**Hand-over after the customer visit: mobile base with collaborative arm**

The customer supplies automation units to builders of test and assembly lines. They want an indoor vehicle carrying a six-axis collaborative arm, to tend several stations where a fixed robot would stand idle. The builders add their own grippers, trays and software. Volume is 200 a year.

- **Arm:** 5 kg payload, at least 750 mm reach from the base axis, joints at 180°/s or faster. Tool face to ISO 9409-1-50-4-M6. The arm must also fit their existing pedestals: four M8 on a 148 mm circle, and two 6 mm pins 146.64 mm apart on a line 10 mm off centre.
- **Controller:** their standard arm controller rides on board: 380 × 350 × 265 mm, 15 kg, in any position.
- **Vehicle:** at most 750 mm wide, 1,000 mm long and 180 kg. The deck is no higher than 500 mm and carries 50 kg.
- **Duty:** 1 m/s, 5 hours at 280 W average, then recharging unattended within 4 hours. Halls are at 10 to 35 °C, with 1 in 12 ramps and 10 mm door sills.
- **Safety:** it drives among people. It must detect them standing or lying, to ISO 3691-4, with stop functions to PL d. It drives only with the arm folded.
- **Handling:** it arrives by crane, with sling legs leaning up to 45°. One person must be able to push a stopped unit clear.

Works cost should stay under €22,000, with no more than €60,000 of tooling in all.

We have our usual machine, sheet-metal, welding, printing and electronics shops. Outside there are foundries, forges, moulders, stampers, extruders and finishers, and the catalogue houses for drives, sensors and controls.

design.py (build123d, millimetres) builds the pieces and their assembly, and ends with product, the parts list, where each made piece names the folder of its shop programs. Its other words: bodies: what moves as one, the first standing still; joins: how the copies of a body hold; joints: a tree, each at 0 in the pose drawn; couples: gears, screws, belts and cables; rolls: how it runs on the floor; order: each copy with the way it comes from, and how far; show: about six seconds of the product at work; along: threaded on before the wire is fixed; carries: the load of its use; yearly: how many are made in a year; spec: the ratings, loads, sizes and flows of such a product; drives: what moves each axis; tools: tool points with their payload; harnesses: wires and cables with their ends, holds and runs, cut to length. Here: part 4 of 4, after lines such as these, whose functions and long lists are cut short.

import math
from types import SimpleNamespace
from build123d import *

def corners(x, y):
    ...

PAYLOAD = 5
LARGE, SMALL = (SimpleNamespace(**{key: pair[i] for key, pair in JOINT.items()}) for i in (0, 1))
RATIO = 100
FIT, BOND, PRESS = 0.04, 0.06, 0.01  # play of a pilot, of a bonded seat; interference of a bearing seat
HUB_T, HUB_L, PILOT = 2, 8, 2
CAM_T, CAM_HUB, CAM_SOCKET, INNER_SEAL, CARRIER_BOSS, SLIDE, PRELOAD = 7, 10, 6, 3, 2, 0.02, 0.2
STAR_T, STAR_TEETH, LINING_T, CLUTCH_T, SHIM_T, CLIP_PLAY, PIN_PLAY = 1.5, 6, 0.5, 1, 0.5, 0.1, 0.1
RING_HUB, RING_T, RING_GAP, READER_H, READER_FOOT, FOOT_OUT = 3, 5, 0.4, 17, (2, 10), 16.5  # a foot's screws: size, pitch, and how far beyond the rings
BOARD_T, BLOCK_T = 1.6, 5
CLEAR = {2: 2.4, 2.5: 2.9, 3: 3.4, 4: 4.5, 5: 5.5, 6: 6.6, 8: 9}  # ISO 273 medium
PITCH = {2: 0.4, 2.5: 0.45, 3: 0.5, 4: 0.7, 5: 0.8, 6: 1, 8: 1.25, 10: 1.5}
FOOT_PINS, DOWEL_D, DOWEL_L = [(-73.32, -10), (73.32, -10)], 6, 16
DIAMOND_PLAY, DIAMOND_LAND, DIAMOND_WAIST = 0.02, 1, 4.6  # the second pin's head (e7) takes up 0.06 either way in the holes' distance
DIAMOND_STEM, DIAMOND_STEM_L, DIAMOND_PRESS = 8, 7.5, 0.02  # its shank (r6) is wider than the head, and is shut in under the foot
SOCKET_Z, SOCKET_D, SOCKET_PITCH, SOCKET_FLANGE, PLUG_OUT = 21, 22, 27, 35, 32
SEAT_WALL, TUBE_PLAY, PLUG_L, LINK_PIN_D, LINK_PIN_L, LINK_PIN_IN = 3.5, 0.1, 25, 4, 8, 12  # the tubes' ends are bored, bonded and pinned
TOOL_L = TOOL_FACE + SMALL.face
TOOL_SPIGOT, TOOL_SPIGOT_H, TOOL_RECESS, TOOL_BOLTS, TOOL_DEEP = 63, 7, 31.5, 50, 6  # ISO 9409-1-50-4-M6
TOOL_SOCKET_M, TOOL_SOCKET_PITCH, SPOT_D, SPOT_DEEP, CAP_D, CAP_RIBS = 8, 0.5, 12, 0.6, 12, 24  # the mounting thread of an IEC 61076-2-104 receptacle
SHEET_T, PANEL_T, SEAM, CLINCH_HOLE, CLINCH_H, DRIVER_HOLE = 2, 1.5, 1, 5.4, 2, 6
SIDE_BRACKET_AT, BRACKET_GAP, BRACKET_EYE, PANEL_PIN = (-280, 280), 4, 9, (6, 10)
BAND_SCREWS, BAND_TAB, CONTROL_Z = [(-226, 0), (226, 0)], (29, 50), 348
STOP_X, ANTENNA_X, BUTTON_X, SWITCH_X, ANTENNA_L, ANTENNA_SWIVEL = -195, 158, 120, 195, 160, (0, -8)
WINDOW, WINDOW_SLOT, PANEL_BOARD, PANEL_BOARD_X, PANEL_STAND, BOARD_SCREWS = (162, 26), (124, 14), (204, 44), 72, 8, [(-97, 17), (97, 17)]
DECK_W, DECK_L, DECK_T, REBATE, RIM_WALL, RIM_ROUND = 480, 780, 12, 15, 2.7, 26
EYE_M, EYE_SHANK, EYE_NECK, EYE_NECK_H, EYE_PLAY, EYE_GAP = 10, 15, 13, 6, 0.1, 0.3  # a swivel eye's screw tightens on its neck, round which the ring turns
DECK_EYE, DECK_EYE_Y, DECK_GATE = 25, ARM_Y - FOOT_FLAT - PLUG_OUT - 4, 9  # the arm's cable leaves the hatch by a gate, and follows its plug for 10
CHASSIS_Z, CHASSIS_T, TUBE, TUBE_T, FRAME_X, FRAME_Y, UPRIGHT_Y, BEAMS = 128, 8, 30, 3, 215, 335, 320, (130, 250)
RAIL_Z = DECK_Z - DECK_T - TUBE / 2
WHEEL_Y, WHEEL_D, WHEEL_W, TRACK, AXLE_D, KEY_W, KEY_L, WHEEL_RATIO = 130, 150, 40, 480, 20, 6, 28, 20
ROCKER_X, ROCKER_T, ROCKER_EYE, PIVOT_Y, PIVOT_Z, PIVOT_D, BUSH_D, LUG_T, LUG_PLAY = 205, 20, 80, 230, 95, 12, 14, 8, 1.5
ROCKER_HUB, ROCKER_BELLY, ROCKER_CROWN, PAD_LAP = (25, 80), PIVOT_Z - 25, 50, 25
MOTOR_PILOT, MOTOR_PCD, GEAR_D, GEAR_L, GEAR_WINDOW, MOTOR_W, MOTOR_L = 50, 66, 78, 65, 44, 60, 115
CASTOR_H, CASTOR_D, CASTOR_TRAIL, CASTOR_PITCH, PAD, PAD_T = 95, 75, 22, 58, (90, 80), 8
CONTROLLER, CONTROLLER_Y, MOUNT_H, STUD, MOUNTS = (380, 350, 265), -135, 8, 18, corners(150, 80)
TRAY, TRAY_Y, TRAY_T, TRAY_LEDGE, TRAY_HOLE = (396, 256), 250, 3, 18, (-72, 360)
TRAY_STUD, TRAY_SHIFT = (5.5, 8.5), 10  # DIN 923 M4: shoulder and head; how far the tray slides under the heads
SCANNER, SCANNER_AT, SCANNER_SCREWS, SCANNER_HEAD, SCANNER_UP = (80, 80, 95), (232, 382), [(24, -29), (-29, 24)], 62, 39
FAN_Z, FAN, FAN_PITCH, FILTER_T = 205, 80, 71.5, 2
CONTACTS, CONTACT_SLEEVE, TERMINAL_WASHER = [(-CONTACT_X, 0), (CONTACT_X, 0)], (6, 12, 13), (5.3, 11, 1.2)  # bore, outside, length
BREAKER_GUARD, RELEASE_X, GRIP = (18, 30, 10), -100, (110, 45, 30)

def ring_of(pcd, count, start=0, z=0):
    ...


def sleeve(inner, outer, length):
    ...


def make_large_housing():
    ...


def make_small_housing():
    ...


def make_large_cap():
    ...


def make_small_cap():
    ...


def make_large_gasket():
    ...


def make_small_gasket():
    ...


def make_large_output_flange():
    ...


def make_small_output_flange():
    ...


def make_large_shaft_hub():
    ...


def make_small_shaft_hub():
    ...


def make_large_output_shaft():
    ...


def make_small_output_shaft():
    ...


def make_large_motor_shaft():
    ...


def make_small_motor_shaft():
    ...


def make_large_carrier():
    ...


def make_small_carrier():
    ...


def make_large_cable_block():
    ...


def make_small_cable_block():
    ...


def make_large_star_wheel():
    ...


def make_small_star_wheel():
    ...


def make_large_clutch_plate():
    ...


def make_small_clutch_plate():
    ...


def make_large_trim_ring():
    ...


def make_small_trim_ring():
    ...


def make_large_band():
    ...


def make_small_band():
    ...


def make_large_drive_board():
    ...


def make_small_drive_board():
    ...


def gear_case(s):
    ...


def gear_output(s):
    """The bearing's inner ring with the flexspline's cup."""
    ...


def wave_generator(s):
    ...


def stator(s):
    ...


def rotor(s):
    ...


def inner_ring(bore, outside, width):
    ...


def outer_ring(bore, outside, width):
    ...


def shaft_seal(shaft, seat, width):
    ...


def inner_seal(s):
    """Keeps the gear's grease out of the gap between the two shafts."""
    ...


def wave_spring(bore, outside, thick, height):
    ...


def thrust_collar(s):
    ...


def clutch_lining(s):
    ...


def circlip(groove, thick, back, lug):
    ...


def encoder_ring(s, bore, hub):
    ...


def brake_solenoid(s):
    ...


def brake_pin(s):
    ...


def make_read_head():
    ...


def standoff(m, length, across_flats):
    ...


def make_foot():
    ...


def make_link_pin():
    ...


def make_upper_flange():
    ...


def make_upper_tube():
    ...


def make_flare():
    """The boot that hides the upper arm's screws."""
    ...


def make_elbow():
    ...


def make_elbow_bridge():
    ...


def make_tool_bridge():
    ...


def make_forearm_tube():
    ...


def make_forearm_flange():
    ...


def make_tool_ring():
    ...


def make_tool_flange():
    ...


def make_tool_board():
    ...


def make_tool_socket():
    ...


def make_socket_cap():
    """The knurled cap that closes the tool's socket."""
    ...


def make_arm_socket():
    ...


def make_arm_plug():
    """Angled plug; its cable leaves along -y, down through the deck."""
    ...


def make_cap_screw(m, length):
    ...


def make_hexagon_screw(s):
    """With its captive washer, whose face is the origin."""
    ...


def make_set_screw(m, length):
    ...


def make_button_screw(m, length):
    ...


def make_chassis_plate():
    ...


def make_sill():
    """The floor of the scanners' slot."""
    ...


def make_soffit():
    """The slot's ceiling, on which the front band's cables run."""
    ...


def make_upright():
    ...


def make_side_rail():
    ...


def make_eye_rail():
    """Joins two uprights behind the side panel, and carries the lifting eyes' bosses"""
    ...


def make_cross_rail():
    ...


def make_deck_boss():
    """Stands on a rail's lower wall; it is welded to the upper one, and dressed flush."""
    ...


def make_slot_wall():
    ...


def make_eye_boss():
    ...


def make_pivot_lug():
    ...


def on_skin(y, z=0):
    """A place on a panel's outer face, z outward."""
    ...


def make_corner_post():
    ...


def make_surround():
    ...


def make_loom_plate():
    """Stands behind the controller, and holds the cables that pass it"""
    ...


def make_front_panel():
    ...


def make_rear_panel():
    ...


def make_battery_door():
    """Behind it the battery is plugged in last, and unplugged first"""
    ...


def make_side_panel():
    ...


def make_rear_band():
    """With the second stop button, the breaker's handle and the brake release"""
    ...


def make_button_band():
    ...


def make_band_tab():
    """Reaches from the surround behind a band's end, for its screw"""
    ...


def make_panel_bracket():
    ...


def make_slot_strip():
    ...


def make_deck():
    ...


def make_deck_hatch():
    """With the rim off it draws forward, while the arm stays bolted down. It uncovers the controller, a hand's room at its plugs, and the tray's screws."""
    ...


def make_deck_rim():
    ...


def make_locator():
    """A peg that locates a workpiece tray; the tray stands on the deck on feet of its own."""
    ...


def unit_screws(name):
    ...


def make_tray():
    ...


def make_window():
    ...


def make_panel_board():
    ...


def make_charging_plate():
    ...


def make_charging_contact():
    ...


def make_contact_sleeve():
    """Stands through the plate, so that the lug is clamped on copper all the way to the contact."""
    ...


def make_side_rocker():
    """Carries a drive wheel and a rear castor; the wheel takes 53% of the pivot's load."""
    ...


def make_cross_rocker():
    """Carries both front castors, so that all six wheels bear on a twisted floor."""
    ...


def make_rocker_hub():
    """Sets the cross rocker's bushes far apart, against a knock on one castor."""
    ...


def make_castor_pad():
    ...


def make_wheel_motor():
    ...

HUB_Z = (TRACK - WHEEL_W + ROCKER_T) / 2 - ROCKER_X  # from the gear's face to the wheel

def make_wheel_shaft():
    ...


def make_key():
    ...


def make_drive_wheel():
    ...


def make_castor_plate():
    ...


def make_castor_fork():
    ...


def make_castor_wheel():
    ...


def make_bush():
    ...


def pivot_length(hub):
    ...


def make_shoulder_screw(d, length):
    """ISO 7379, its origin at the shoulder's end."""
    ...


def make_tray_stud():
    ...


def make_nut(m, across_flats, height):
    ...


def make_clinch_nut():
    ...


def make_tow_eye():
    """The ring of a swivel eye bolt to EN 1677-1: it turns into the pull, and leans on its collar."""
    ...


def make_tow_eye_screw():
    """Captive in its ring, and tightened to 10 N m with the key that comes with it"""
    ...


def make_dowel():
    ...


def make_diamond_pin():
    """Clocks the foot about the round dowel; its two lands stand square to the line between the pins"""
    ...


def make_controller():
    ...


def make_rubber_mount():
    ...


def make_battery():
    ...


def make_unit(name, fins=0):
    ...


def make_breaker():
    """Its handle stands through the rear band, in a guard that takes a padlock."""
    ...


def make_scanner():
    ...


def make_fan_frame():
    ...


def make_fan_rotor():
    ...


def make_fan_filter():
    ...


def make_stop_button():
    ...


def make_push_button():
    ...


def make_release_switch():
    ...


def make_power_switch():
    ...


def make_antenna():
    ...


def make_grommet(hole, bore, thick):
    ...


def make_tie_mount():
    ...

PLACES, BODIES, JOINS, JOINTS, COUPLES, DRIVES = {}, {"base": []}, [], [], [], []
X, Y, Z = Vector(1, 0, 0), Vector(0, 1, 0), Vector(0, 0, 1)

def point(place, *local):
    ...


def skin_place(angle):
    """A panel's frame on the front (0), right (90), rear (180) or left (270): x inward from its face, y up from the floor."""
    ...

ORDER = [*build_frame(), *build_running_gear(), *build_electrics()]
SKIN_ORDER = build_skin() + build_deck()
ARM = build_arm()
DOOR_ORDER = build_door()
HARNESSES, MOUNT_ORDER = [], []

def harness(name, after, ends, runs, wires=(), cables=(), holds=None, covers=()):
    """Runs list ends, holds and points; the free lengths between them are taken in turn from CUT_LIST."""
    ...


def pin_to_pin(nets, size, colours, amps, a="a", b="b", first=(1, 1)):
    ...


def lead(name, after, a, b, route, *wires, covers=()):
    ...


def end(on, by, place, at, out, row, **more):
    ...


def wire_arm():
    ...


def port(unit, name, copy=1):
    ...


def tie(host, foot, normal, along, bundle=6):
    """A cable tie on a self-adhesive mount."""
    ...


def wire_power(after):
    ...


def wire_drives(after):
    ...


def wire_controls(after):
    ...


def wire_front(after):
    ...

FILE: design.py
def wire_rear(after):
    face, rail = skin_place(180) * on_skin(CONTROL_Z), RAIL_Z - TUBE / 2
    lead("Rear stop", after, end("Stop button-2", "ferrule", face, (STOP_X, 0, -40), -Z, X, pitch=4), port("Safety controller", "rear stop"),
         [tie("Cross rail-3", (126, BEAMS[1], rail), -Z, Y, 4)], ["TEST3", "STOP3", "TEST4", "STOP4"], "AWG24", "yellow orange white brown", 0.1)
    ends = {"breaker": port("Breaker", "release"), "key": end("Release switch-1", "solder", face, (RELEASE_X, 0, -30), -Z, X, pitch=4),
            "drive": port("Wheel drive", "release"), "safety": port("Safety controller", "release")}
    holds = {"t1": tie("Cross rail-4", (45, FRAME_Y, rail), -Z, Y, 3), "t2": tie("Cross rail-3", (-20, BEAMS[1], rail), -Z, Y, 3)}
    harness("Brake release", after, ends, [["breaker", "t1"], ["key", "t1"], ["t1", "t2", "drive"], ["t2", "safety"]],
            [["+48V", "breaker.1", "key.1", "AWG20 red", 0.5], ["FREE", "key.2", "drive.1", "AWG20 orange", 0.5], ["GND", "breaker.2", "drive.2", "AWG20 black", 0.5],
             *pin_to_pin(["TEST5", "KEY BACK"], "AWG24", "yellow white", 0.1, "key", "safety", (3, 1))], holds=holds)


wire_arm()
for wire_up in (wire_power, wire_drives, wire_controls):
    wire_up("Slot strip-1")
wire_front("Tow eye-4")
wire_rear("Tow eye-4")


def copies(piece, shape):
    return [place * shape for place in PLACES[piece]]


if __name__ == "__main__":
    assembly = Compound(children=[
        *copies("Chassis plate", make_chassis_plate()),  # Chassis plate
        *copies("Pivot lug", make_pivot_lug()),  # Pivot lug
        *copies("Upright", make_upright()),  # Upright
        *copies("Sill", make_sill()),  # Sill
        *copies("Slot wall", make_slot_wall()),  # Slot wall
        *copies("Eye rail", make_eye_rail()),  # Eye rail
        *copies("Eye boss", make_eye_boss()),  # Eye boss
        *copies("Soffit", make_soffit()),  # Soffit
        *copies("Side rail", make_side_rail()),  # Side rail
        *copies("Cross rail", make_cross_rail()),  # Cross rail
        *copies("Deck boss", make_deck_boss()),  # Deck boss
        *copies("Clinch nut", make_clinch_nut()),  # Clinch nut
        *copies("Corner post", make_corner_post()),  # Corner post
        *copies("Surround", make_surround()),  # Surround
        *copies("Band tab", make_band_tab()),  # Band tab
        *copies("Side rocker", make_side_rocker()),  # Side rocker
        *copies("Castor pad", make_castor_pad()),  # Castor pad
        *copies("Castor plate", make_castor_plate()),  # Castor plate
        *copies("Castor fork", make_castor_fork()),  # Castor fork
        *copies("Castor wheel", make_castor_wheel()),  # Castor wheel
        *copies("Bush", make_bush()),  # Bush
        *copies("Wheel motor", make_wheel_motor()),  # Wheel motor
        *copies("Wheel shaft", make_wheel_shaft()),  # Wheel shaft
        *copies("Key", make_key()),  # Key
        *copies("Drive wheel", make_drive_wheel()),  # Drive wheel
        *copies("Wheel washer", sleeve(CLEAR[6], 28, 3)),  # Wheel washer
        *copies("Pivot screw", make_shoulder_screw(PIVOT_D, pivot_length(ROCKER_T))),  # Pivot screw
        *copies("Long pivot screw", make_shoulder_screw(PIVOT_D, pivot_length(ROCKER_HUB[1]))),  # Long pivot screw
        *copies("Pivot washer", sleeve(10.5, 20, 2)),  # Pivot washer
        *copies("Pivot nut", make_nut(10, 16, 11.4)),  # Pivot nut
        *copies("Cross rocker", make_cross_rocker()),  # Cross rocker
        *copies("Rocker hub", make_rocker_hub()),  # Rocker hub
        *copies("Loom plate", make_loom_plate()),  # Loom plate
        *copies("Tray stud", make_tray_stud()),  # Tray stud
        *copies("Tray", make_tray()),  # Tray
        *copies("Wheel drive", make_unit("Wheel drive", fins=4)),  # Wheel drive
        *copies("Safety controller", make_unit("Safety controller")),  # Safety controller
        *copies("Contactor", make_unit("Contactor")),  # Contactor
        *copies("Breaker", make_breaker()),  # Breaker
        *copies("Converter", make_unit("Converter", fins=4)),  # Converter
        *copies("Computer", make_unit("Computer", fins=4)),  # Computer
        *copies("Radio", make_unit("Radio")),  # Radio
        *copies("Battery", make_battery()),  # Battery
        *copies("Tray grommet", make_grommet(25, 20, TRAY_T)),  # Tray grommet
        *copies("Controller", make_controller()),  # Controller
        *copies("Rubber mount", make_rubber_mount()),  # Rubber mount
        *copies("Mount nut", make_nut(6, 10, 7)),  # Mount nut
        *copies("Scanner", make_scanner()),  # Scanner
        *copies("Slot strip", make_slot_strip()),  # Slot strip
        *copies("Front panel", make_front_panel()),  # Front panel
        *copies("Panel bracket", make_panel_bracket()),  # Panel bracket
        *copies("Panel grommet", make_grommet(BRACKET_EYE, PANEL_PIN[0], SHEET_T)),  # Panel grommet
        *copies("Panel screw", make_shoulder_screw(*PANEL_PIN)),  # Panel screw
        *copies("Side panel", make_side_panel()),  # Side panel
        *copies("Fan filter", make_fan_filter()),  # Fan filter
        *copies("Fan frame", make_fan_frame()),  # Fan frame
        *copies("Fan rotor", make_fan_rotor()),  # Fan rotor
        *copies("Rear panel", make_rear_panel()),  # Rear panel
        *copies("Battery door", make_battery_door()),  # Battery door
        *copies("Charging plate", make_charging_plate()),  # Charging plate
        *copies("Charging contact", make_charging_contact()),  # Charging contact
        *copies("Contact sleeve", make_contact_sleeve()),  # Contact sleeve
        *copies("Terminal washer", sleeve(*TERMINAL_WASHER)),  # Terminal washer
        *copies("Button band", make_button_band()),  # Button band
        *copies("Clinch standoff", sleeve(3, 4.2, PANEL_STAND)),  # Clinch standoff
        *copies("Window", make_window()),  # Window
        *copies("Stop button", make_stop_button()),  # Stop button
        *copies("Push button", make_push_button()),  # Push button
        *copies("Antenna", make_antenna()),  # Antenna
        *copies("Stop button nut", make_nut(22, 27, 6)),  # Stop button nut
        *copies("Push button nut", make_nut(19, 22, 3)),  # Push button nut
        *copies("Antenna nut", make_nut(6.35, 9, 2)),  # Antenna nut
        *copies("Power switch", make_power_switch()),  # Power switch
        *copies("Panel board", make_panel_board()),  # Panel board
        *copies("Board spacer", sleeve(3.2, 6, PANEL_STAND - SHEET_T)),  # Board spacer
        *copies("Board nut", make_nut(3, 5.5, 2.4)),  # Board nut
        *copies("Rear band", make_rear_band()),  # Rear band
        *copies("Release switch", make_release_switch()),  # Release switch
        *copies("Tow eye", make_tow_eye()),  # Tow eye
        *copies("Tow eye screw", make_tow_eye_screw()),  # Tow eye screw
        *copies("Deck", make_deck()),  # Deck
        *copies("Locator", make_locator()),  # Locator
        *copies("Deck grommet", make_grommet(DECK_EYE, 20, DECK_T)),  # Deck grommet
        *copies("Deck hatch", make_deck_hatch()),  # Deck hatch
        *copies("Deck rim", make_deck_rim()),  # Deck rim
        *copies("Large housing", make_large_housing()),  # Large housing
        *copies("Large shaft seal", shaft_seal(*LARGE.seal)),  # Large shaft seal
        *copies("Large stator", stator(LARGE)),  # Large stator
        *copies("Large motor shaft", make_large_motor_shaft()),  # Large motor shaft
        *copies("Large rotor", rotor(LARGE)),  # Large rotor
        *copies("Large carrier", make_large_carrier()),  # Large carrier
        *copies("Large lead bush", sleeve(LARGE.lead_hole - 0.8, LARGE.lead_hole - BOND, LARGE.carrier_top - LARGE.deck)),  # Large lead bush
        *copies("Large cable block", make_large_cable_block()),  # Large cable block
        *copies("Large front bearing outer", outer_ring(*LARGE.front)),  # Large front bearing outer
        *copies("Large front bearing inner", inner_ring(*LARGE.front)),  # Large front bearing inner
        *copies("Large rear bearing outer", outer_ring(*LARGE.rear)),  # Large rear bearing outer
        *copies("Large rear bearing inner", inner_ring(*LARGE.rear)),  # Large rear bearing inner
        *copies("Large tail bearing outer", outer_ring(*LARGE.tail)),  # Large tail bearing outer
        *copies("Large tail bearing inner", inner_ring(*LARGE.tail)),  # Large tail bearing inner
        *copies("Large inner seal", inner_seal(LARGE)),  # Large inner seal
        *copies("Large wave washer", wave_spring(*LARGE.washer)),  # Large wave washer
        *copies("Large gear case", gear_case(LARGE)),  # Large gear case
        *copies("Large gear output", gear_output(LARGE)),  # Large gear output
        *copies("Large wave generator", wave_generator(LARGE)),  # Large wave generator
        *copies("Large trim ring", make_large_trim_ring()),  # Large trim ring
        *copies("Large output flange", make_large_output_flange()),  # Large output flange
        *copies("Large shaft hub", make_large_shaft_hub()),  # Large shaft hub
        *copies("Large output shaft", make_large_output_shaft()),  # Large output shaft
        *copies("Large hub bush", sleeve(LARGE.way - 0.8, LARGE.way - BOND, HUB_L)),  # Large hub bush
        *copies("Large thrust collar", thrust_collar(LARGE)),  # Large thrust collar
        *copies("Large star wheel", make_large_star_wheel()),  # Large star wheel
        *copies("Large clutch plate", make_large_clutch_plate()),  # Large clutch plate
        *copies("Large clutch lining", clutch_lining(LARGE)),  # Large clutch lining
        *copies("Large clutch spring", wave_spring(*LARGE.clutch)),  # Large clutch spring
        *copies("Large clutch shim", sleeve(LARGE.rear[0] + 0.1, LARGE.shim, SHIM_T)),  # Large clutch shim
        *copies("Large circlip", circlip(*LARGE.clip)),  # Large circlip
        *copies("Large motor encoder ring", encoder_ring(LARGE, LARGE.rear[0], LARGE.ring_hub[0])),  # Large motor encoder ring
        *copies("Large output encoder ring", encoder_ring(LARGE, LARGE.tube, LARGE.ring_hub[1])),  # Large output encoder ring
        *copies("Large brake solenoid", brake_solenoid(LARGE)),  # Large brake solenoid
        *copies("Large brake pin", brake_pin(LARGE)),  # Large brake pin
        *copies("Brake solenoid", brake_solenoid(SMALL)),  # Brake solenoid
        *copies("Brake pin", brake_pin(SMALL)),  # Brake pin
        *copies("Read head", make_read_head()),  # Read head
        *copies("Large drive board", make_large_drive_board()),  # Large drive board
        *copies("Large grommet", make_grommet(LARGE.board_eye, LARGE.bundle, BOARD_T)),  # Large grommet
        *copies("Large standoff", standoff(LARGE.stand_m, LARGE.stand_l, LARGE.stand_af)),  # Large standoff
        *copies("Large post", standoff(LARGE.post_m, LARGE.post_l, LARGE.post_af)),  # Large post
        *copies("Large gasket", make_large_gasket()),  # Large gasket
        *copies("Large cap", make_large_cap()),  # Large cap
        *copies("Large band", make_large_band()),  # Large band
        *copies("Small housing", make_small_housing()),  # Small housing
        *copies("Small shaft seal", shaft_seal(*SMALL.seal)),  # Small shaft seal
        *copies("Small stator", stator(SMALL)),  # Small stator
        *copies("Small motor shaft", make_small_motor_shaft()),  # Small motor shaft
        *copies("Small rotor", rotor(SMALL)),  # Small rotor
        *copies("Small carrier", make_small_carrier()),  # Small carrier
        *copies("Small lead bush", sleeve(SMALL.lead_hole - 0.8, SMALL.lead_hole - BOND, SMALL.carrier_top - SMALL.deck)),  # Small lead bush
        *copies("Small cable block", make_small_cable_block()),  # Small cable block
        *copies("Small front bearing outer", outer_ring(*SMALL.front)),  # Small front bearing outer
        *copies("Small front bearing inner", inner_ring(*SMALL.front)),  # Small front bearing inner
        *copies("Small rear bearing outer", outer_ring(*SMALL.rear)),  # Small rear bearing outer
        *copies("Small rear bearing inner", inner_ring(*SMALL.rear)),  # Small rear bearing inner
        *copies("Small tail bearing outer", outer_ring(*SMALL.tail)),  # Small tail bearing outer
        *copies("Small tail bearing inner", inner_ring(*SMALL.tail)),  # Small tail bearing inner
        *copies("Small inner seal", inner_seal(SMALL)),  # Small inner seal
        *copies("Small wave washer", wave_spring(*SMALL.washer)),  # Small wave washer
        *copies("Small gear case", gear_case(SMALL)),  # Small gear case
        *copies("Small gear output", gear_output(SMALL)),  # Small gear output
        *copies("Small wave generator", wave_generator(SMALL)),  # Small wave generator
        *copies("Small trim ring", make_small_trim_ring()),  # Small trim ring
        *copies("Small output flange", make_small_output_flange()),  # Small output flange
        *copies("Small shaft hub", make_small_shaft_hub()),  # Small shaft hub
        *copies("Small output shaft", make_small_output_shaft()),  # Small output shaft
        *copies("Small hub bush", sleeve(SMALL.way - 0.8, SMALL.way - BOND, HUB_L)),  # Small hub bush
        *copies("Small thrust collar", thrust_collar(SMALL)),  # Small thrust collar
        *copies("Small star wheel", make_small_star_wheel()),  # Small star wheel
        *copies("Small clutch plate", make_small_clutch_plate()),  # Small clutch plate
        *copies("Small clutch lining", clutch_lining(SMALL)),  # Small clutch lining
        *copies("Small clutch spring", wave_spring(*SMALL.clutch)),  # Small clutch spring
        *copies("Small clutch shim", sleeve(SMALL.rear[0] + 0.1, SMALL.shim, SHIM_T)),  # Small clutch shim
        *copies("Small circlip", circlip(*SMALL.clip)),  # Small circlip
        *copies("Small motor encoder ring", encoder_ring(SMALL, SMALL.rear[0], SMALL.ring_hub[0])),  # Small motor encoder ring
        *copies("Small output encoder ring", encoder_ring(SMALL, SMALL.tube, SMALL.ring_hub[1])),  # Small output encoder ring
        *copies("Small drive board", make_small_drive_board()),  # Small drive board
        *copies("Small grommet", make_grommet(SMALL.board_eye, SMALL.bundle, BOARD_T)),  # Small grommet
        *copies("Small standoff", standoff(SMALL.stand_m, SMALL.stand_l, SMALL.stand_af)),  # Small standoff
        *copies("Small post", standoff(SMALL.post_m, SMALL.post_l, SMALL.post_af)),  # Small post
        *copies("Small gasket", make_small_gasket()),  # Small gasket
        *copies("Small cap", make_small_cap()),  # Small cap
        *copies("Small band", make_small_band()),  # Small band
        *copies("Arm socket", make_arm_socket()),  # Arm socket
        *copies("Arm plug", make_arm_plug()),  # Arm plug
        *copies("Cable insert", sleeve(LARGE.bundle, SOCKET_D + 2, 8)),  # Cable insert
        *copies("Foot", make_foot()),  # Foot
        *copies("Upper tube", make_upper_tube()),  # Upper tube
        *copies("Flare", make_flare()),  # Flare
        *copies("Upper flange", make_upper_flange()),  # Upper flange
        *copies("Elbow", make_elbow()),  # Elbow
        *copies("Forearm flange", make_forearm_flange()),  # Forearm flange
        *copies("Elbow bridge", make_elbow_bridge()),  # Elbow bridge
        *copies("Forearm tube", make_forearm_tube()),  # Forearm tube
        *copies("Link pin", make_link_pin()),  # Link pin
        *copies("Tool flange", make_tool_flange()),  # Tool flange
        *copies("Tool board", make_tool_board()),  # Tool board
        *copies("Tool socket", make_tool_socket()),  # Tool socket
        *copies("Socket cap", make_socket_cap()),  # Socket cap
        *copies("Tool ring", make_tool_ring()),  # Tool ring
        *copies("Tool bridge", make_tool_bridge()),  # Tool bridge
        *copies("Dowel", make_dowel()),  # Dowel
        *copies("Diamond pin", make_diamond_pin()),  # Diamond pin
        *copies("Foot washer", sleeve(8.4, 16, 1.6)),  # Foot washer
        *copies("Tie mount", make_tie_mount()),  # Tie mount
        *copies("Cap screw M6x12", make_cap_screw(6, 12)),  # Cap screw M6x12
        *copies("Cap screw M6x30", make_cap_screw(6, 30)),  # Cap screw M6x30
        *copies("Cap screw M6x16", make_cap_screw(6, 16)),  # Cap screw M6x16
        *copies("Button screw M4x8", make_button_screw(4, 8)),  # Button screw M4x8
        *copies("Cap screw M6x10", make_cap_screw(6, 10)),  # Cap screw M6x10
        *copies("Cap screw M3x8", make_cap_screw(3, 8)),  # Cap screw M3x8
        *copies("Button screw M4x10", make_button_screw(4, 10)),  # Button screw M4x10
        *copies("Button screw M5x16", make_button_screw(5, 16)),  # Button screw M5x16
        *copies("Button screw M5x20", make_button_screw(5, 20)),  # Button screw M5x20
        *copies("Button screw M4x6", make_button_screw(4, 6)),  # Button screw M4x6
        *copies("Button screw M3x16", make_button_screw(3, 16)),  # Button screw M3x16
        *copies("Cap screw M6x20", make_cap_screw(6, 20)),  # Cap screw M6x20
        *copies("Cap screw M4x16", make_cap_screw(4, 16)),  # Cap screw M4x16
        *copies("Cap screw M2.5x8", make_cap_screw(2.5, 8)),  # Cap screw M2.5x8
        *copies("Cap screw M4x12", make_cap_screw(4, 12)),  # Cap screw M4x12
        *copies("Cap screw M2x8", make_cap_screw(2, 8)),  # Cap screw M2x8
        *copies("Cap screw M4x8", make_cap_screw(4, 8)),  # Cap screw M4x8
        *copies("Cap screw M2.5x6", make_cap_screw(2.5, 6)),  # Cap screw M2.5x6
        *copies("Cap screw M3x12", make_cap_screw(3, 12)),  # Cap screw M3x12
        *copies("Cap screw M3x10", make_cap_screw(3, 10)),  # Cap screw M3x10
        *copies("Cap screw M5x16", make_cap_screw(5, 16)),  # Cap screw M5x16
        *copies("Hexagon screw M5x16", make_hexagon_screw(LARGE)),  # Hexagon screw M5x16
        *copies("Cap screw M2x6", make_cap_screw(2, 6)),  # Cap screw M2x6
        *copies("Cap screw M2.5x10", make_cap_screw(2.5, 10)),  # Cap screw M2.5x10
        *copies("Hexagon screw M3x12", make_hexagon_screw(SMALL)),  # Hexagon screw M3x12
        *copies("Cap screw M8x35", make_cap_screw(8, 35)),  # Cap screw M8x35
        *copies("Set screw M2x3", make_set_screw(2, 3)),  # Set screw M2x3
    ])


# ---- What each piece is made of, or bought as

ORANGE, TAN, BLACK, ANODISED = "#f7a11a paint", "#dcb497 paint", "#17181c paint", "#141519 anodised"
ALLOY, CAST, STEEL, SHEET = "aluminium 6061-T6", "aluminium A356", "mild steel S235", "steel DC01"


def made(material, finish, *names):
    return {name: {"folder": name.lower().replace(" ", "_"), "material": material, "finish": finish} for name in names}


def bought(name, material, finish, grams, *threads, **more):
    return {"bought": name, "material": material, "finish": finish, "grams": grams, **({"threads": sum(threads, [])} if threads else {}), **more}


def threads(d, spots, z0, z1, male=False, pitch=None):
    return [{"male": male, "d": d, "pitch": pitch or PITCH[d], "from": list(Vector(spot) + Z * z0), "to": list(Vector(spot) + Z * z1)} for spot in spots]

def joint_pieces(s, grams, rating, washer, spring, bearings):
    gear = f"strain wave reducer with crossed roller bearing, hollow high-torque unit {s.gear}, {RATIO} to 1, {s.rated} N m rated, {s.peak} peak"
    motor = f"frameless torque motor {s.stator} x {s.stack}, bore {s.rotor}, 48 V, wound for 4000 rpm, {rating}"
    pieces = {
        "gear case": bought(gear, "alloy steel", "grey steel", grams[0]),
        "gear output": bought(gear, "bearing steel", "bright steel", grams[1], threads(s.out_m, ring_of(s.out_pcd, s.out_n), s.gear_face, s.gear_face + 9)),
        "wave generator": bought(gear, "alloy steel", "bright steel", grams[2]),
        "stator": bought(motor, "laminated silicon steel", "copper", grams[3]),
        "rotor": bought(motor, "steel ring with neodymium magnets", "nickel", grams[4]),
        "shaft seal": bought("shaft seal {} x {} x {}, NBR".format(*s.seal), "rubber NBR", "black rubber", 4),
        "grommet": bought(f"split cable grommet {s.board_eye} x {s.bundle} x {BOARD_T}", "rubber", "black rubber", 1),
        "inner seal": bought(f"shaft seal {s.tube} x {s.tail[1]} x {INNER_SEAL}, NBR, without spring", "rubber NBR", "black rubber", 1),
        "wave washer": bought(f"wave spring washer for a {s.rear[1]} mm bearing bore, {washer}", "spring steel", "blackened steel", s.rear[1] / 60, flexible=True),
        "thrust collar": bought(f"hardened bearing spacer {s.rear[0]} x {s.collar} x 3.5", "bearing steel", "bright steel", s.collar // 7),
        "clutch spring": bought(spring, "spring steel", "blackened steel", grams[6], flexible=True),
        "clutch shim": bought(f"shim ring DIN 988 {s.rear[0]} x {s.shim} x {SHIM_T}, chosen from 0.1 to 1 thick", "spring steel", "bright steel", round(0.0062 * SHIM_T * (s.shim ** 2 - s.rear[0] ** 2), 1)),
        "clutch lining": bought(f"friction washer {s.rear[0] + 0.2} x {s.lining} x {LINING_T}, dry organic lining, friction 0.35", "phenolic friction lining", "brown plastic", 0.2),
        "circlip": bought(f"shaft circlip DIN 471 {s.rear[0]} x {s.clip[1]}, groove {s.clip[0]} x {s.clip[1] + CLIP_PLAY:g}", "spring steel", "blackened steel", grams[7], flexible=True),
        "lead bush": bought(f"insulating sleeve {s.lead_hole} x {s.carrier_top - s.deck}", "silicone", "white plastic", 0.2),
        "hub bush": bought(f"insulating sleeve {s.way} x {HUB_L}", "silicone", "black rubber", 0.2),
        **{f"{kind} encoder ring": bought(f"absolute magnetic encoder ring {s.ring} on a set-screw hub, bore {bore}", "stainless steel", "dark grey steel", grams[5],
                                          [{"male": False, "d": 2, "pitch": PITCH[2], "from": [hub / 2, 0, RING_HUB / 2], "to": [bore / 2, 0, RING_HUB / 2]}])
           for kind, bore, hub in zip(("motor", "output"), (s.rear[0], s.tube), s.ring_hub)},
        **{f"{end} bearing {ring}": spec for end, spec in zip(("front", "rear", "tail"), bearings) for ring in ("outer", "inner")},
        **{name: bought(f"male-female hexagon standoff M{m} x {length} + 6", "brass", "nickel", round(0.007 * af ** 2 * length),
                        threads(m, [(0, 0)], 0, -6, True), threads(m, [(0, 0)], length, length - 8))
           for name, m, length, af in (("post", s.post_m, s.post_l, s.post_af), ("standoff", s.stand_m, s.stand_l, s.stand_af))},
    }
    own = lambda *names: [f"{s.name} {name}" for name in names]
    return {
        **made(CAST, ORANGE, *own("housing")), **made("ABS", "black plastic", *own("cap", "trim ring")),
        **made("foam", "black rubber", *own("gasket")), **made("rubber NBR", "black rubber", *own("band", "cable block")), **made("aluminium 7075-T6", ANODISED, *own("output flange")),
        **made(ALLOY, "aluminium", *own("carrier", "shaft hub")), **made("stainless steel 304", "stainless steel", *own("clutch plate")), **made("spring steel", "blackened steel", *own("star wheel")),
        **made("alloy steel 42CrMo4", "bright steel", *own("motor shaft", "output shaft")), **made("FR4", "green", *own("drive board")),
        **{f"{s.name} {name}": spec for name, spec in pieces.items()},
        f"Hexagon screw M{s.link_m}x{s.link_l}": bought("hexagon screw M{} x {}, 10.9, with captive washer {} x {} of 300 HV, ISO 10644".format(s.link_m, s.link_l, *s.link_washer), "alloy steel", "blackened steel", grams[8],
                                                        threads(s.link_m, AXIS, 0, s.link_washer[1] - s.link_l, True)),
    }


AXIS = [(0, 0)]
SOLENOID = "spring-applied pin brake solenoid 12 V 2 W, stroke 3"
LARGE_SOLENOID = "spring-applied pin brake solenoid 12 V 4 W, stroke 6, 5 mm pin"
WHEEL_MOTOR = f"servo gear motor 48 V 400 W, 3000 rpm, with PL d sine-cosine safety encoder and serial position, spring brake and planetary gearbox {WHEEL_RATIO} to 1"
CASTOR = f"swivel castor {CASTOR_D} mm polyurethane, 120 kg, {CASTOR_H} high"
FAN_UNIT = "axial fan 80 x 80 x 25, 24 V 2.4 W, with threaded inserts"
SWIVEL_EYE = f"swivel eye bolt M{EYE_M} x {EYE_SHANK}, EN 1677-1, 400 kg in every direction up to 90 degrees from its axis, captive 10.9 screw, zinc flake coated"
STANDARDS = {"Cap screw": "ISO4762", "Button screw": "ISO7380", "Set screw": "ISO4026"}
PIECES = {
    **joint_pieces(LARGE, (800, 420, 135, 460, 191, 20, 2.8, 1.8, 4.2), "550 W, 2.4 N m without end at stall, with thermistor", "free 3.8 high, 60 N at 1.7",
                   "nested wave spring washer 32 x 25.3, four turns of 0.3, free 4 high, 160 N at 2",
                   (bought("shielded thin section ball bearing 6806-2Z/C3, 30 x 42 x 7", "bearing steel", "bright steel", 12), {"bought": "BEARING 6805"},
                    bought("sealed thin section ball bearing 6702-2RS, 15 x 21 x 4", "bearing steel", "bright steel", 1.7))),
    **joint_pieces(SMALL, (250, 120, 40, 112, 49, 7, 0.35, 0.7, 1.1), "170 W", "free 2.1 high, 30 N at 1.2", "nested wave spring washer 18.6 x 15.3, three turns of 0.2, free 1.9 high, 37 N at 1",
                   (bought("shielded thin section ball bearing 6804-2Z/C3, 20 x 32 x 7", "bearing steel", "bright steel", 9), {"bought": "BEARING 6802"},
                    bought("sealed miniature ball bearing MR128-2RS, 8 x 12 x 3.5", "bearing steel", "bright steel", 0.5))),
    **made(ALLOY, ANODISED, "Foot", "Upper flange", "Forearm flange", "Tool ring", "Tool flange", "Deck", "Deck hatch", "Locator"),
    **made(ALLOY, ORANGE, "Upper tube", "Forearm tube"), **made(CAST, ORANGE, "Elbow"), **made("rubber EPDM", "black rubber", "Flare"),
    **made("FR4", "green", "Tool board", "Panel board"), **made("rubber NBR", "black rubber", "Elbow bridge", "Tool bridge"),
    **made(STEEL, BLACK, "Chassis plate", "Upright", "Side rail", "Cross rail", "Eye rail", "Deck boss", "Eye boss", "Pivot lug", "Side rocker", "Cross rocker", "Rocker hub", "Castor pad"),
    **made(SHEET, BLACK, "Sill", "Soffit", "Slot wall", "Corner post", "Surround", "Band tab", "Loom plate"),
    **made(SHEET, TAN, "Front panel", "Rear panel", "Side panel", "Panel bracket", "Button band", "Rear band", "Battery door"),
    **made("aluminium 5052-H32", "aluminium", "Slot strip", "Tray"), **made("ABS", "black plastic", "Deck rim"), **made("acetal (POM)", "black plastic", "Charging plate"),
    **made("acrylic", "#2a2f45 plastic", "Window"), **made("copper", "nickel", "Charging contact", "Contact sleeve"),
    **{name: {"bought": f"{STANDARDS[kind]} {size}", "finish": "blackened steel"} for name in PLACES for kind, _, size in [name.rpartition(" ")] if kind in STANDARDS},
    "Brake solenoid": bought(SOLENOID, "zinc steel", "zinc steel", 10),
    "Brake pin": bought(SOLENOID, "hardened steel", "bright steel", 1),
    "Large brake solenoid": bought(LARGE_SOLENOID, "zinc steel", "zinc steel", 28),
    "Large brake pin": bought(LARGE_SOLENOID, "hardened steel", "bright steel", 4),
    "Read head": bought("twin magnetic encoder read head, 3.3 V, SPI, 17 bit", "pbt", "black plastic", 4),
    "Tool socket": bought("circular connector M8, 8 pins, screw-in M8 x 0.5, with leads, 30 V 1.5 A", "brass", "nickel", 7,
                          threads(TOOL_SOCKET_M, AXIS, 0, -8.5, True, TOOL_SOCKET_PITCH), threads(8, AXIS, 10, 2.5, True, 1)),
    "Socket cap": bought("knurled protective cap for a circular connector M8 x 1", "brass", "nickel", 4, threads(8, AXIS, 4, 10, pitch=1)),
    "Arm socket": bought("circular connector M23 with bayonet lock, 5 pins, 63 V 25 A", "zinc", "nickel", 50),
    "Arm plug": bought("circular connector M23 with bayonet lock, 5 pins, 63 V 25 A", "zinc", "nickel", 80),
    "Dowel": {"bought": f"ISO2338 {DOWEL_D}x{DOWEL_L}"},
    "Diamond pin": bought(f"diamond locating pin {DOWEL_L} long, press-in shank {DIAMOND_STEM} r6, small head {DOWEL_D} e7 with lands {DIAMOND_LAND} wide, hardened and ground", "hardened steel", "bright steel", 4),
    "Link pin": bought(f"slotted spring pin ISO 8752 {LINK_PIN_D} x {LINK_PIN_L}, heavy duty, 11.24 kN", "spring steel", "blackened steel", 0.47, flexible=True),
    "Wheel motor": bought(WHEEL_MOTOR, "steel", "dark grey paint", 3700, threads(6, ring_of(MOTOR_PCD, 4, 45), 0, -14)),
    "Wheel shaft": bought(WHEEL_MOTOR, "alloy steel", "bright steel", 300, threads(6, AXIS, HUB_Z + WHEEL_W - 0.5, HUB_Z + WHEEL_W - 18.5)),
    "Key": bought(f"parallel key DIN 6885 A {KEY_W} x {KEY_W} x {KEY_L}", "steel C45", "bright steel", 8),
    "Drive wheel": bought(f"drive wheel {WHEEL_D} x {WHEEL_W}, polyurethane on a keyed iron hub, bore {AXLE_D}, 300 kg", "cast iron", "dark grey rubber", 2000),
    "Wheel washer": bought("shaft end washer 6.6 x 28 x 3", "steel", "zinc steel", 14),
    "Castor plate": bought(CASTOR, "steel", "zinc steel", 190),
    "Castor fork": bought(CASTOR, "steel", "zinc steel", 240),
    "Castor wheel": bought(CASTOR, "polyurethane", "dark grey plastic", 110),
    "Bush": bought("flanged plain bush 12 x 14 x 9, flange 20", "bronze", "bronze", 4),
    **{name: bought(f"shoulder screw {PIVOT_D} x {pivot_length(hub):g}, M10, ISO 7379, 12.9", "alloy steel", "blackened steel", grams, threads(10, AXIS, -3, -16, True))
       for name, hub, grams in (("Pivot screw", ROCKER_T, 58), ("Long pivot screw", ROCKER_HUB[1], 111))},
    "Panel screw": bought("shoulder screw {} x {}, M5, ISO 7379, 12.9".format(*PANEL_PIN), "alloy steel", "blackened steel", 6, threads(5, AXIS, -2, -9.5, True)),
    "Panel grommet": bought(f"rubber grommet {BRACKET_EYE} x {PANEL_PIN[0]} x {SHEET_T}", "rubber", "black rubber", 0.4),
    "Tray stud": bought(f"slotted pan head screw with shoulder DIN 923 M4, shoulder {TRAY_STUD[0]} x {TRAY_T}", "steel", "zinc steel", 2, threads(4, AXIS, 0, -6, True)),
    "Mount nut": {"bought": "ISO7040 M6"},
    "Clinch nut": {"bought": "CLINCH M4"},
    "Pivot washer": {"bought": "ISO7089 M10"},
    "Foot washer": {"bought": "ISO7089 M8"},
    "Terminal washer": bought("conical washer DIN 6796 M5, 5.3 x 11 x 1.2, tightened flat", "spring steel", "zinc steel", 0.7),
    "Pivot nut": {"bought": "ISO7040 M10"},
    "Tow eye": bought(SWIVEL_EYE, "alloy steel", "zinc steel", 65),
    "Tow eye screw": bought(SWIVEL_EYE, "alloy steel", "zinc steel", 25, threads(EYE_M, AXIS, 0, -EYE_SHANK, True)),
    "Controller": bought("arm controller, 48 V DC input, 2000 W peak, 10 A slow fuse, brake resistor, CAN, safety inputs, two-channel safe home output, Ethernet, two sunk handles", "steel", "grey paint", 15000, threads(6, MOUNTS, 0, STUD + 2)),
    "Rubber mount": bought(f"rubber buffer mount 20 x {MOUNT_H} M6, two studs {STUD} mm", "steel and rubber", "black rubber", 18,
                           threads(6, AXIS, 0, -STUD, True), threads(6, AXIS, MOUNT_H, MOUNT_H + STUD, True)),
    "Battery": bought("lithium iron phosphate battery 48 V 35 Ah with protection board, thermistor, CAN, 30 A fuse and a switched charge port with a 15 A fuse", "steel", "#27508c paint", 17000),
    **{name: bought(kind, "pa66" if "plastic" in finish else "aluminium", finish, grams, threads(4, unit_screws(name), 0, 8)) for name, kind, finish, grams in (
        ("Wheel drive", "two-axis servo drive 48 V, 2 x 12 A, 36 A peak, CAN, serial encoder inputs, brake and fan outputs, brake release input, safe torque off", ANODISED, 800),
        ("Safety controller", "safety controller 24 V, PL d, with scanner ports, speed monitor for two sine-cosine encoders with loop-through, reset, key and two-channel arm inputs, delayed and fused auxiliary outputs", "yellow plastic", 450),
        ("Contactor", "two-pole DC contactor 60 V 50 A, 24 V coil with diode, mirror contact", "grey plastic", 250),
        ("Breaker", "lockable panel DC isolator and circuit breaker 60 V 25 A, with two outlets with 5 A fuses", "white plastic", 200),
        ("Converter", "DC converter 48 V to 24 V 150 W, remote on input with off delay, four outputs with 3 A fuses", "aluminium", 300),
        ("Computer", "navigation computer 24 V 25 W, with inertial sensor, CAN and digital lines", "aluminium", 600),
        ("Radio", "WLAN client with Ethernet switch 24 V 6 W", "blue paint", 200))},
    "Scanner": bought("safety laser scanner 80 x 80 x 95, 270 degrees, beam 35 above its flange, fields switched over safety Ethernet, 24 V 6 W", "aluminium", "black plastic", 800,
                      threads(3, SCANNER_SCREWS, 0, -8)),
    "Fan frame": bought(FAN_UNIT, "pbt", "black plastic", 45, threads(4, corners(FAN_PITCH / 2, FAN_PITCH / 2), 0, 10)),
    "Fan rotor": bought(FAN_UNIT, "pbt", "dark grey plastic", 30),
    "Fan filter": bought("fan filter 80 mm, mesh in a frame", "pa6", "black plastic", 8),
    "Stop button": bought("emergency stop button 22 mm, twist release, 2 NC, 24 V 3 A", "pa6", "red plastic", 45, threads(22, AXIS, 0, -13, True, 1.5)),
    "Stop button nut": bought("panel nut M22 x 1.5", "pa6", "grey plastic", 4, threads(22, AXIS, 0, 6, pitch=1.5)),
    "Push button": bought("stainless push button for a 19 mm hole, momentary, 24 V 2 A", "stainless steel", "stainless steel", 25, threads(19, AXIS, 0, -16, True, 1)),
    "Push button nut": bought("panel nut M19 x 1", "brass", "nickel", 4, threads(19, AXIS, 0, 3, pitch=1)),
    "Release switch": bought("key switch for a 19 mm hole, spring return (hold to run), 1 NO and 1 positively opening NC, 60 V 2 A", "zinc", "nickel", 30, threads(19, AXIS, 0, -16, True, 1)),
    "Power switch": bought("rocker switch 35 x 25, cut-out 30 x 22, two poles, 16 A", "pa66", "black plastic", 15),
    "Antenna": bought("whip antenna 2.4 and 5 GHz on an SMA bulkhead socket", "brass and tpe", "black plastic", 25, threads(6.35, AXIS, 0, -12, True, 0.706)),
    "Antenna nut": bought("SMA panel nut 1/4-36", "brass", "gold", 0.6, threads(6.35, AXIS, 0, 2, pitch=0.706)),
    "Clinch standoff": {"bought": f"STANDOFF M3x{PANEL_STAND}"},
    "Board spacer": bought(f"round spacer 3.2 x 6 x {PANEL_STAND - SHEET_T}", "brass", "nickel", 1),
    "Board nut": {"bought": "ISO4032 M3"},
    "Cable insert": bought("cable gland sealing insert 24 x 4.8 x 8", "rubber", "black rubber", 3),
    "Tie mount": bought("self-adhesive cable tie mount 19 x 19", "pa66", "black plastic", 1),
    "Tray grommet": bought("rubber grommet 25 x 20 x 3", "rubber", "black rubber", 2),
    "Deck grommet": bought("split rubber grommet 25 x 20 x 12", "rubber", "black rubber", 3),
}

product = {
    "name": "Mobile manipulator with a six-axis 5 kg collaborative arm",
    "yearly": 200,
    "pieces": PIECES,
    "bodies": BODIES,
    "joins": JOINS,
    "joints": JOINTS,
    "couples": COUPLES,
    "drives": DRIVES,
    "tools": [{"on": ARM.tool, "at": point(ARM.joints[5].out, 0, 0, -TOOL_L), "payload_kg": PAYLOAD}],
    "rolls": {"along": [0, -1, 0], "wheels": [[body, name] for body, names in BODIES.items() for name in names if name.startswith(("Drive wheel", "Castor wheel"))]},
    "harnesses": HARNESSES,
    "order": ORDER + MOUNT_ORDER + SKIN_ORDER + ARM.order + DOOR_ORDER,
    "show": [
        {"move": {"roll": 400}, "seconds": 1.2},
        {"move": {"j2": -85, "j3": 45}, "seconds": 0.9},
        {"move": {"j1": 90, "j2": -125, "j3": 62, "j4": -30, "j5": -90, "j6": 180}, "seconds": 1.3},
        {"move": {"j1": 180, "j2": -92, "j3": 30, "j4": -29, "j5": -90, "j6": -45}, "seconds": 1.3},
        {"move": {"j2": -110, "j3": 22, "j4": -55, "j6": -180}, "seconds": 0.8},
        {"move": {"j2": -85, "j3": 45}, "seconds": 0.5},
        {"move": {"j1": 0, "j2": 0, "j3": 0, "j4": 0, "j5": 0, "j6": 0}, "seconds": 1.4},
    ],
    "carries": [{"on": ["Deck hatch-1"], "newtons": 500}, {"on": [ARM.tool], "newtons": 10 * PAYLOAD}],
    "spec": {
        "grams": 150000,
        "volts": 48, "watts": 280, "run_hours": 5, "mates": [[ARM.tool, f"PCD {TOOL_BOLTS}"]],
        "loads": [{"on": f"Tow eye-{k}", "newtons": 1110, "way": [0, j, 1]} for k, j in ((1, 1), (4, -1))],  # the robot hangs on two of its eyes, with the sling's legs at 45 degrees
    },
}
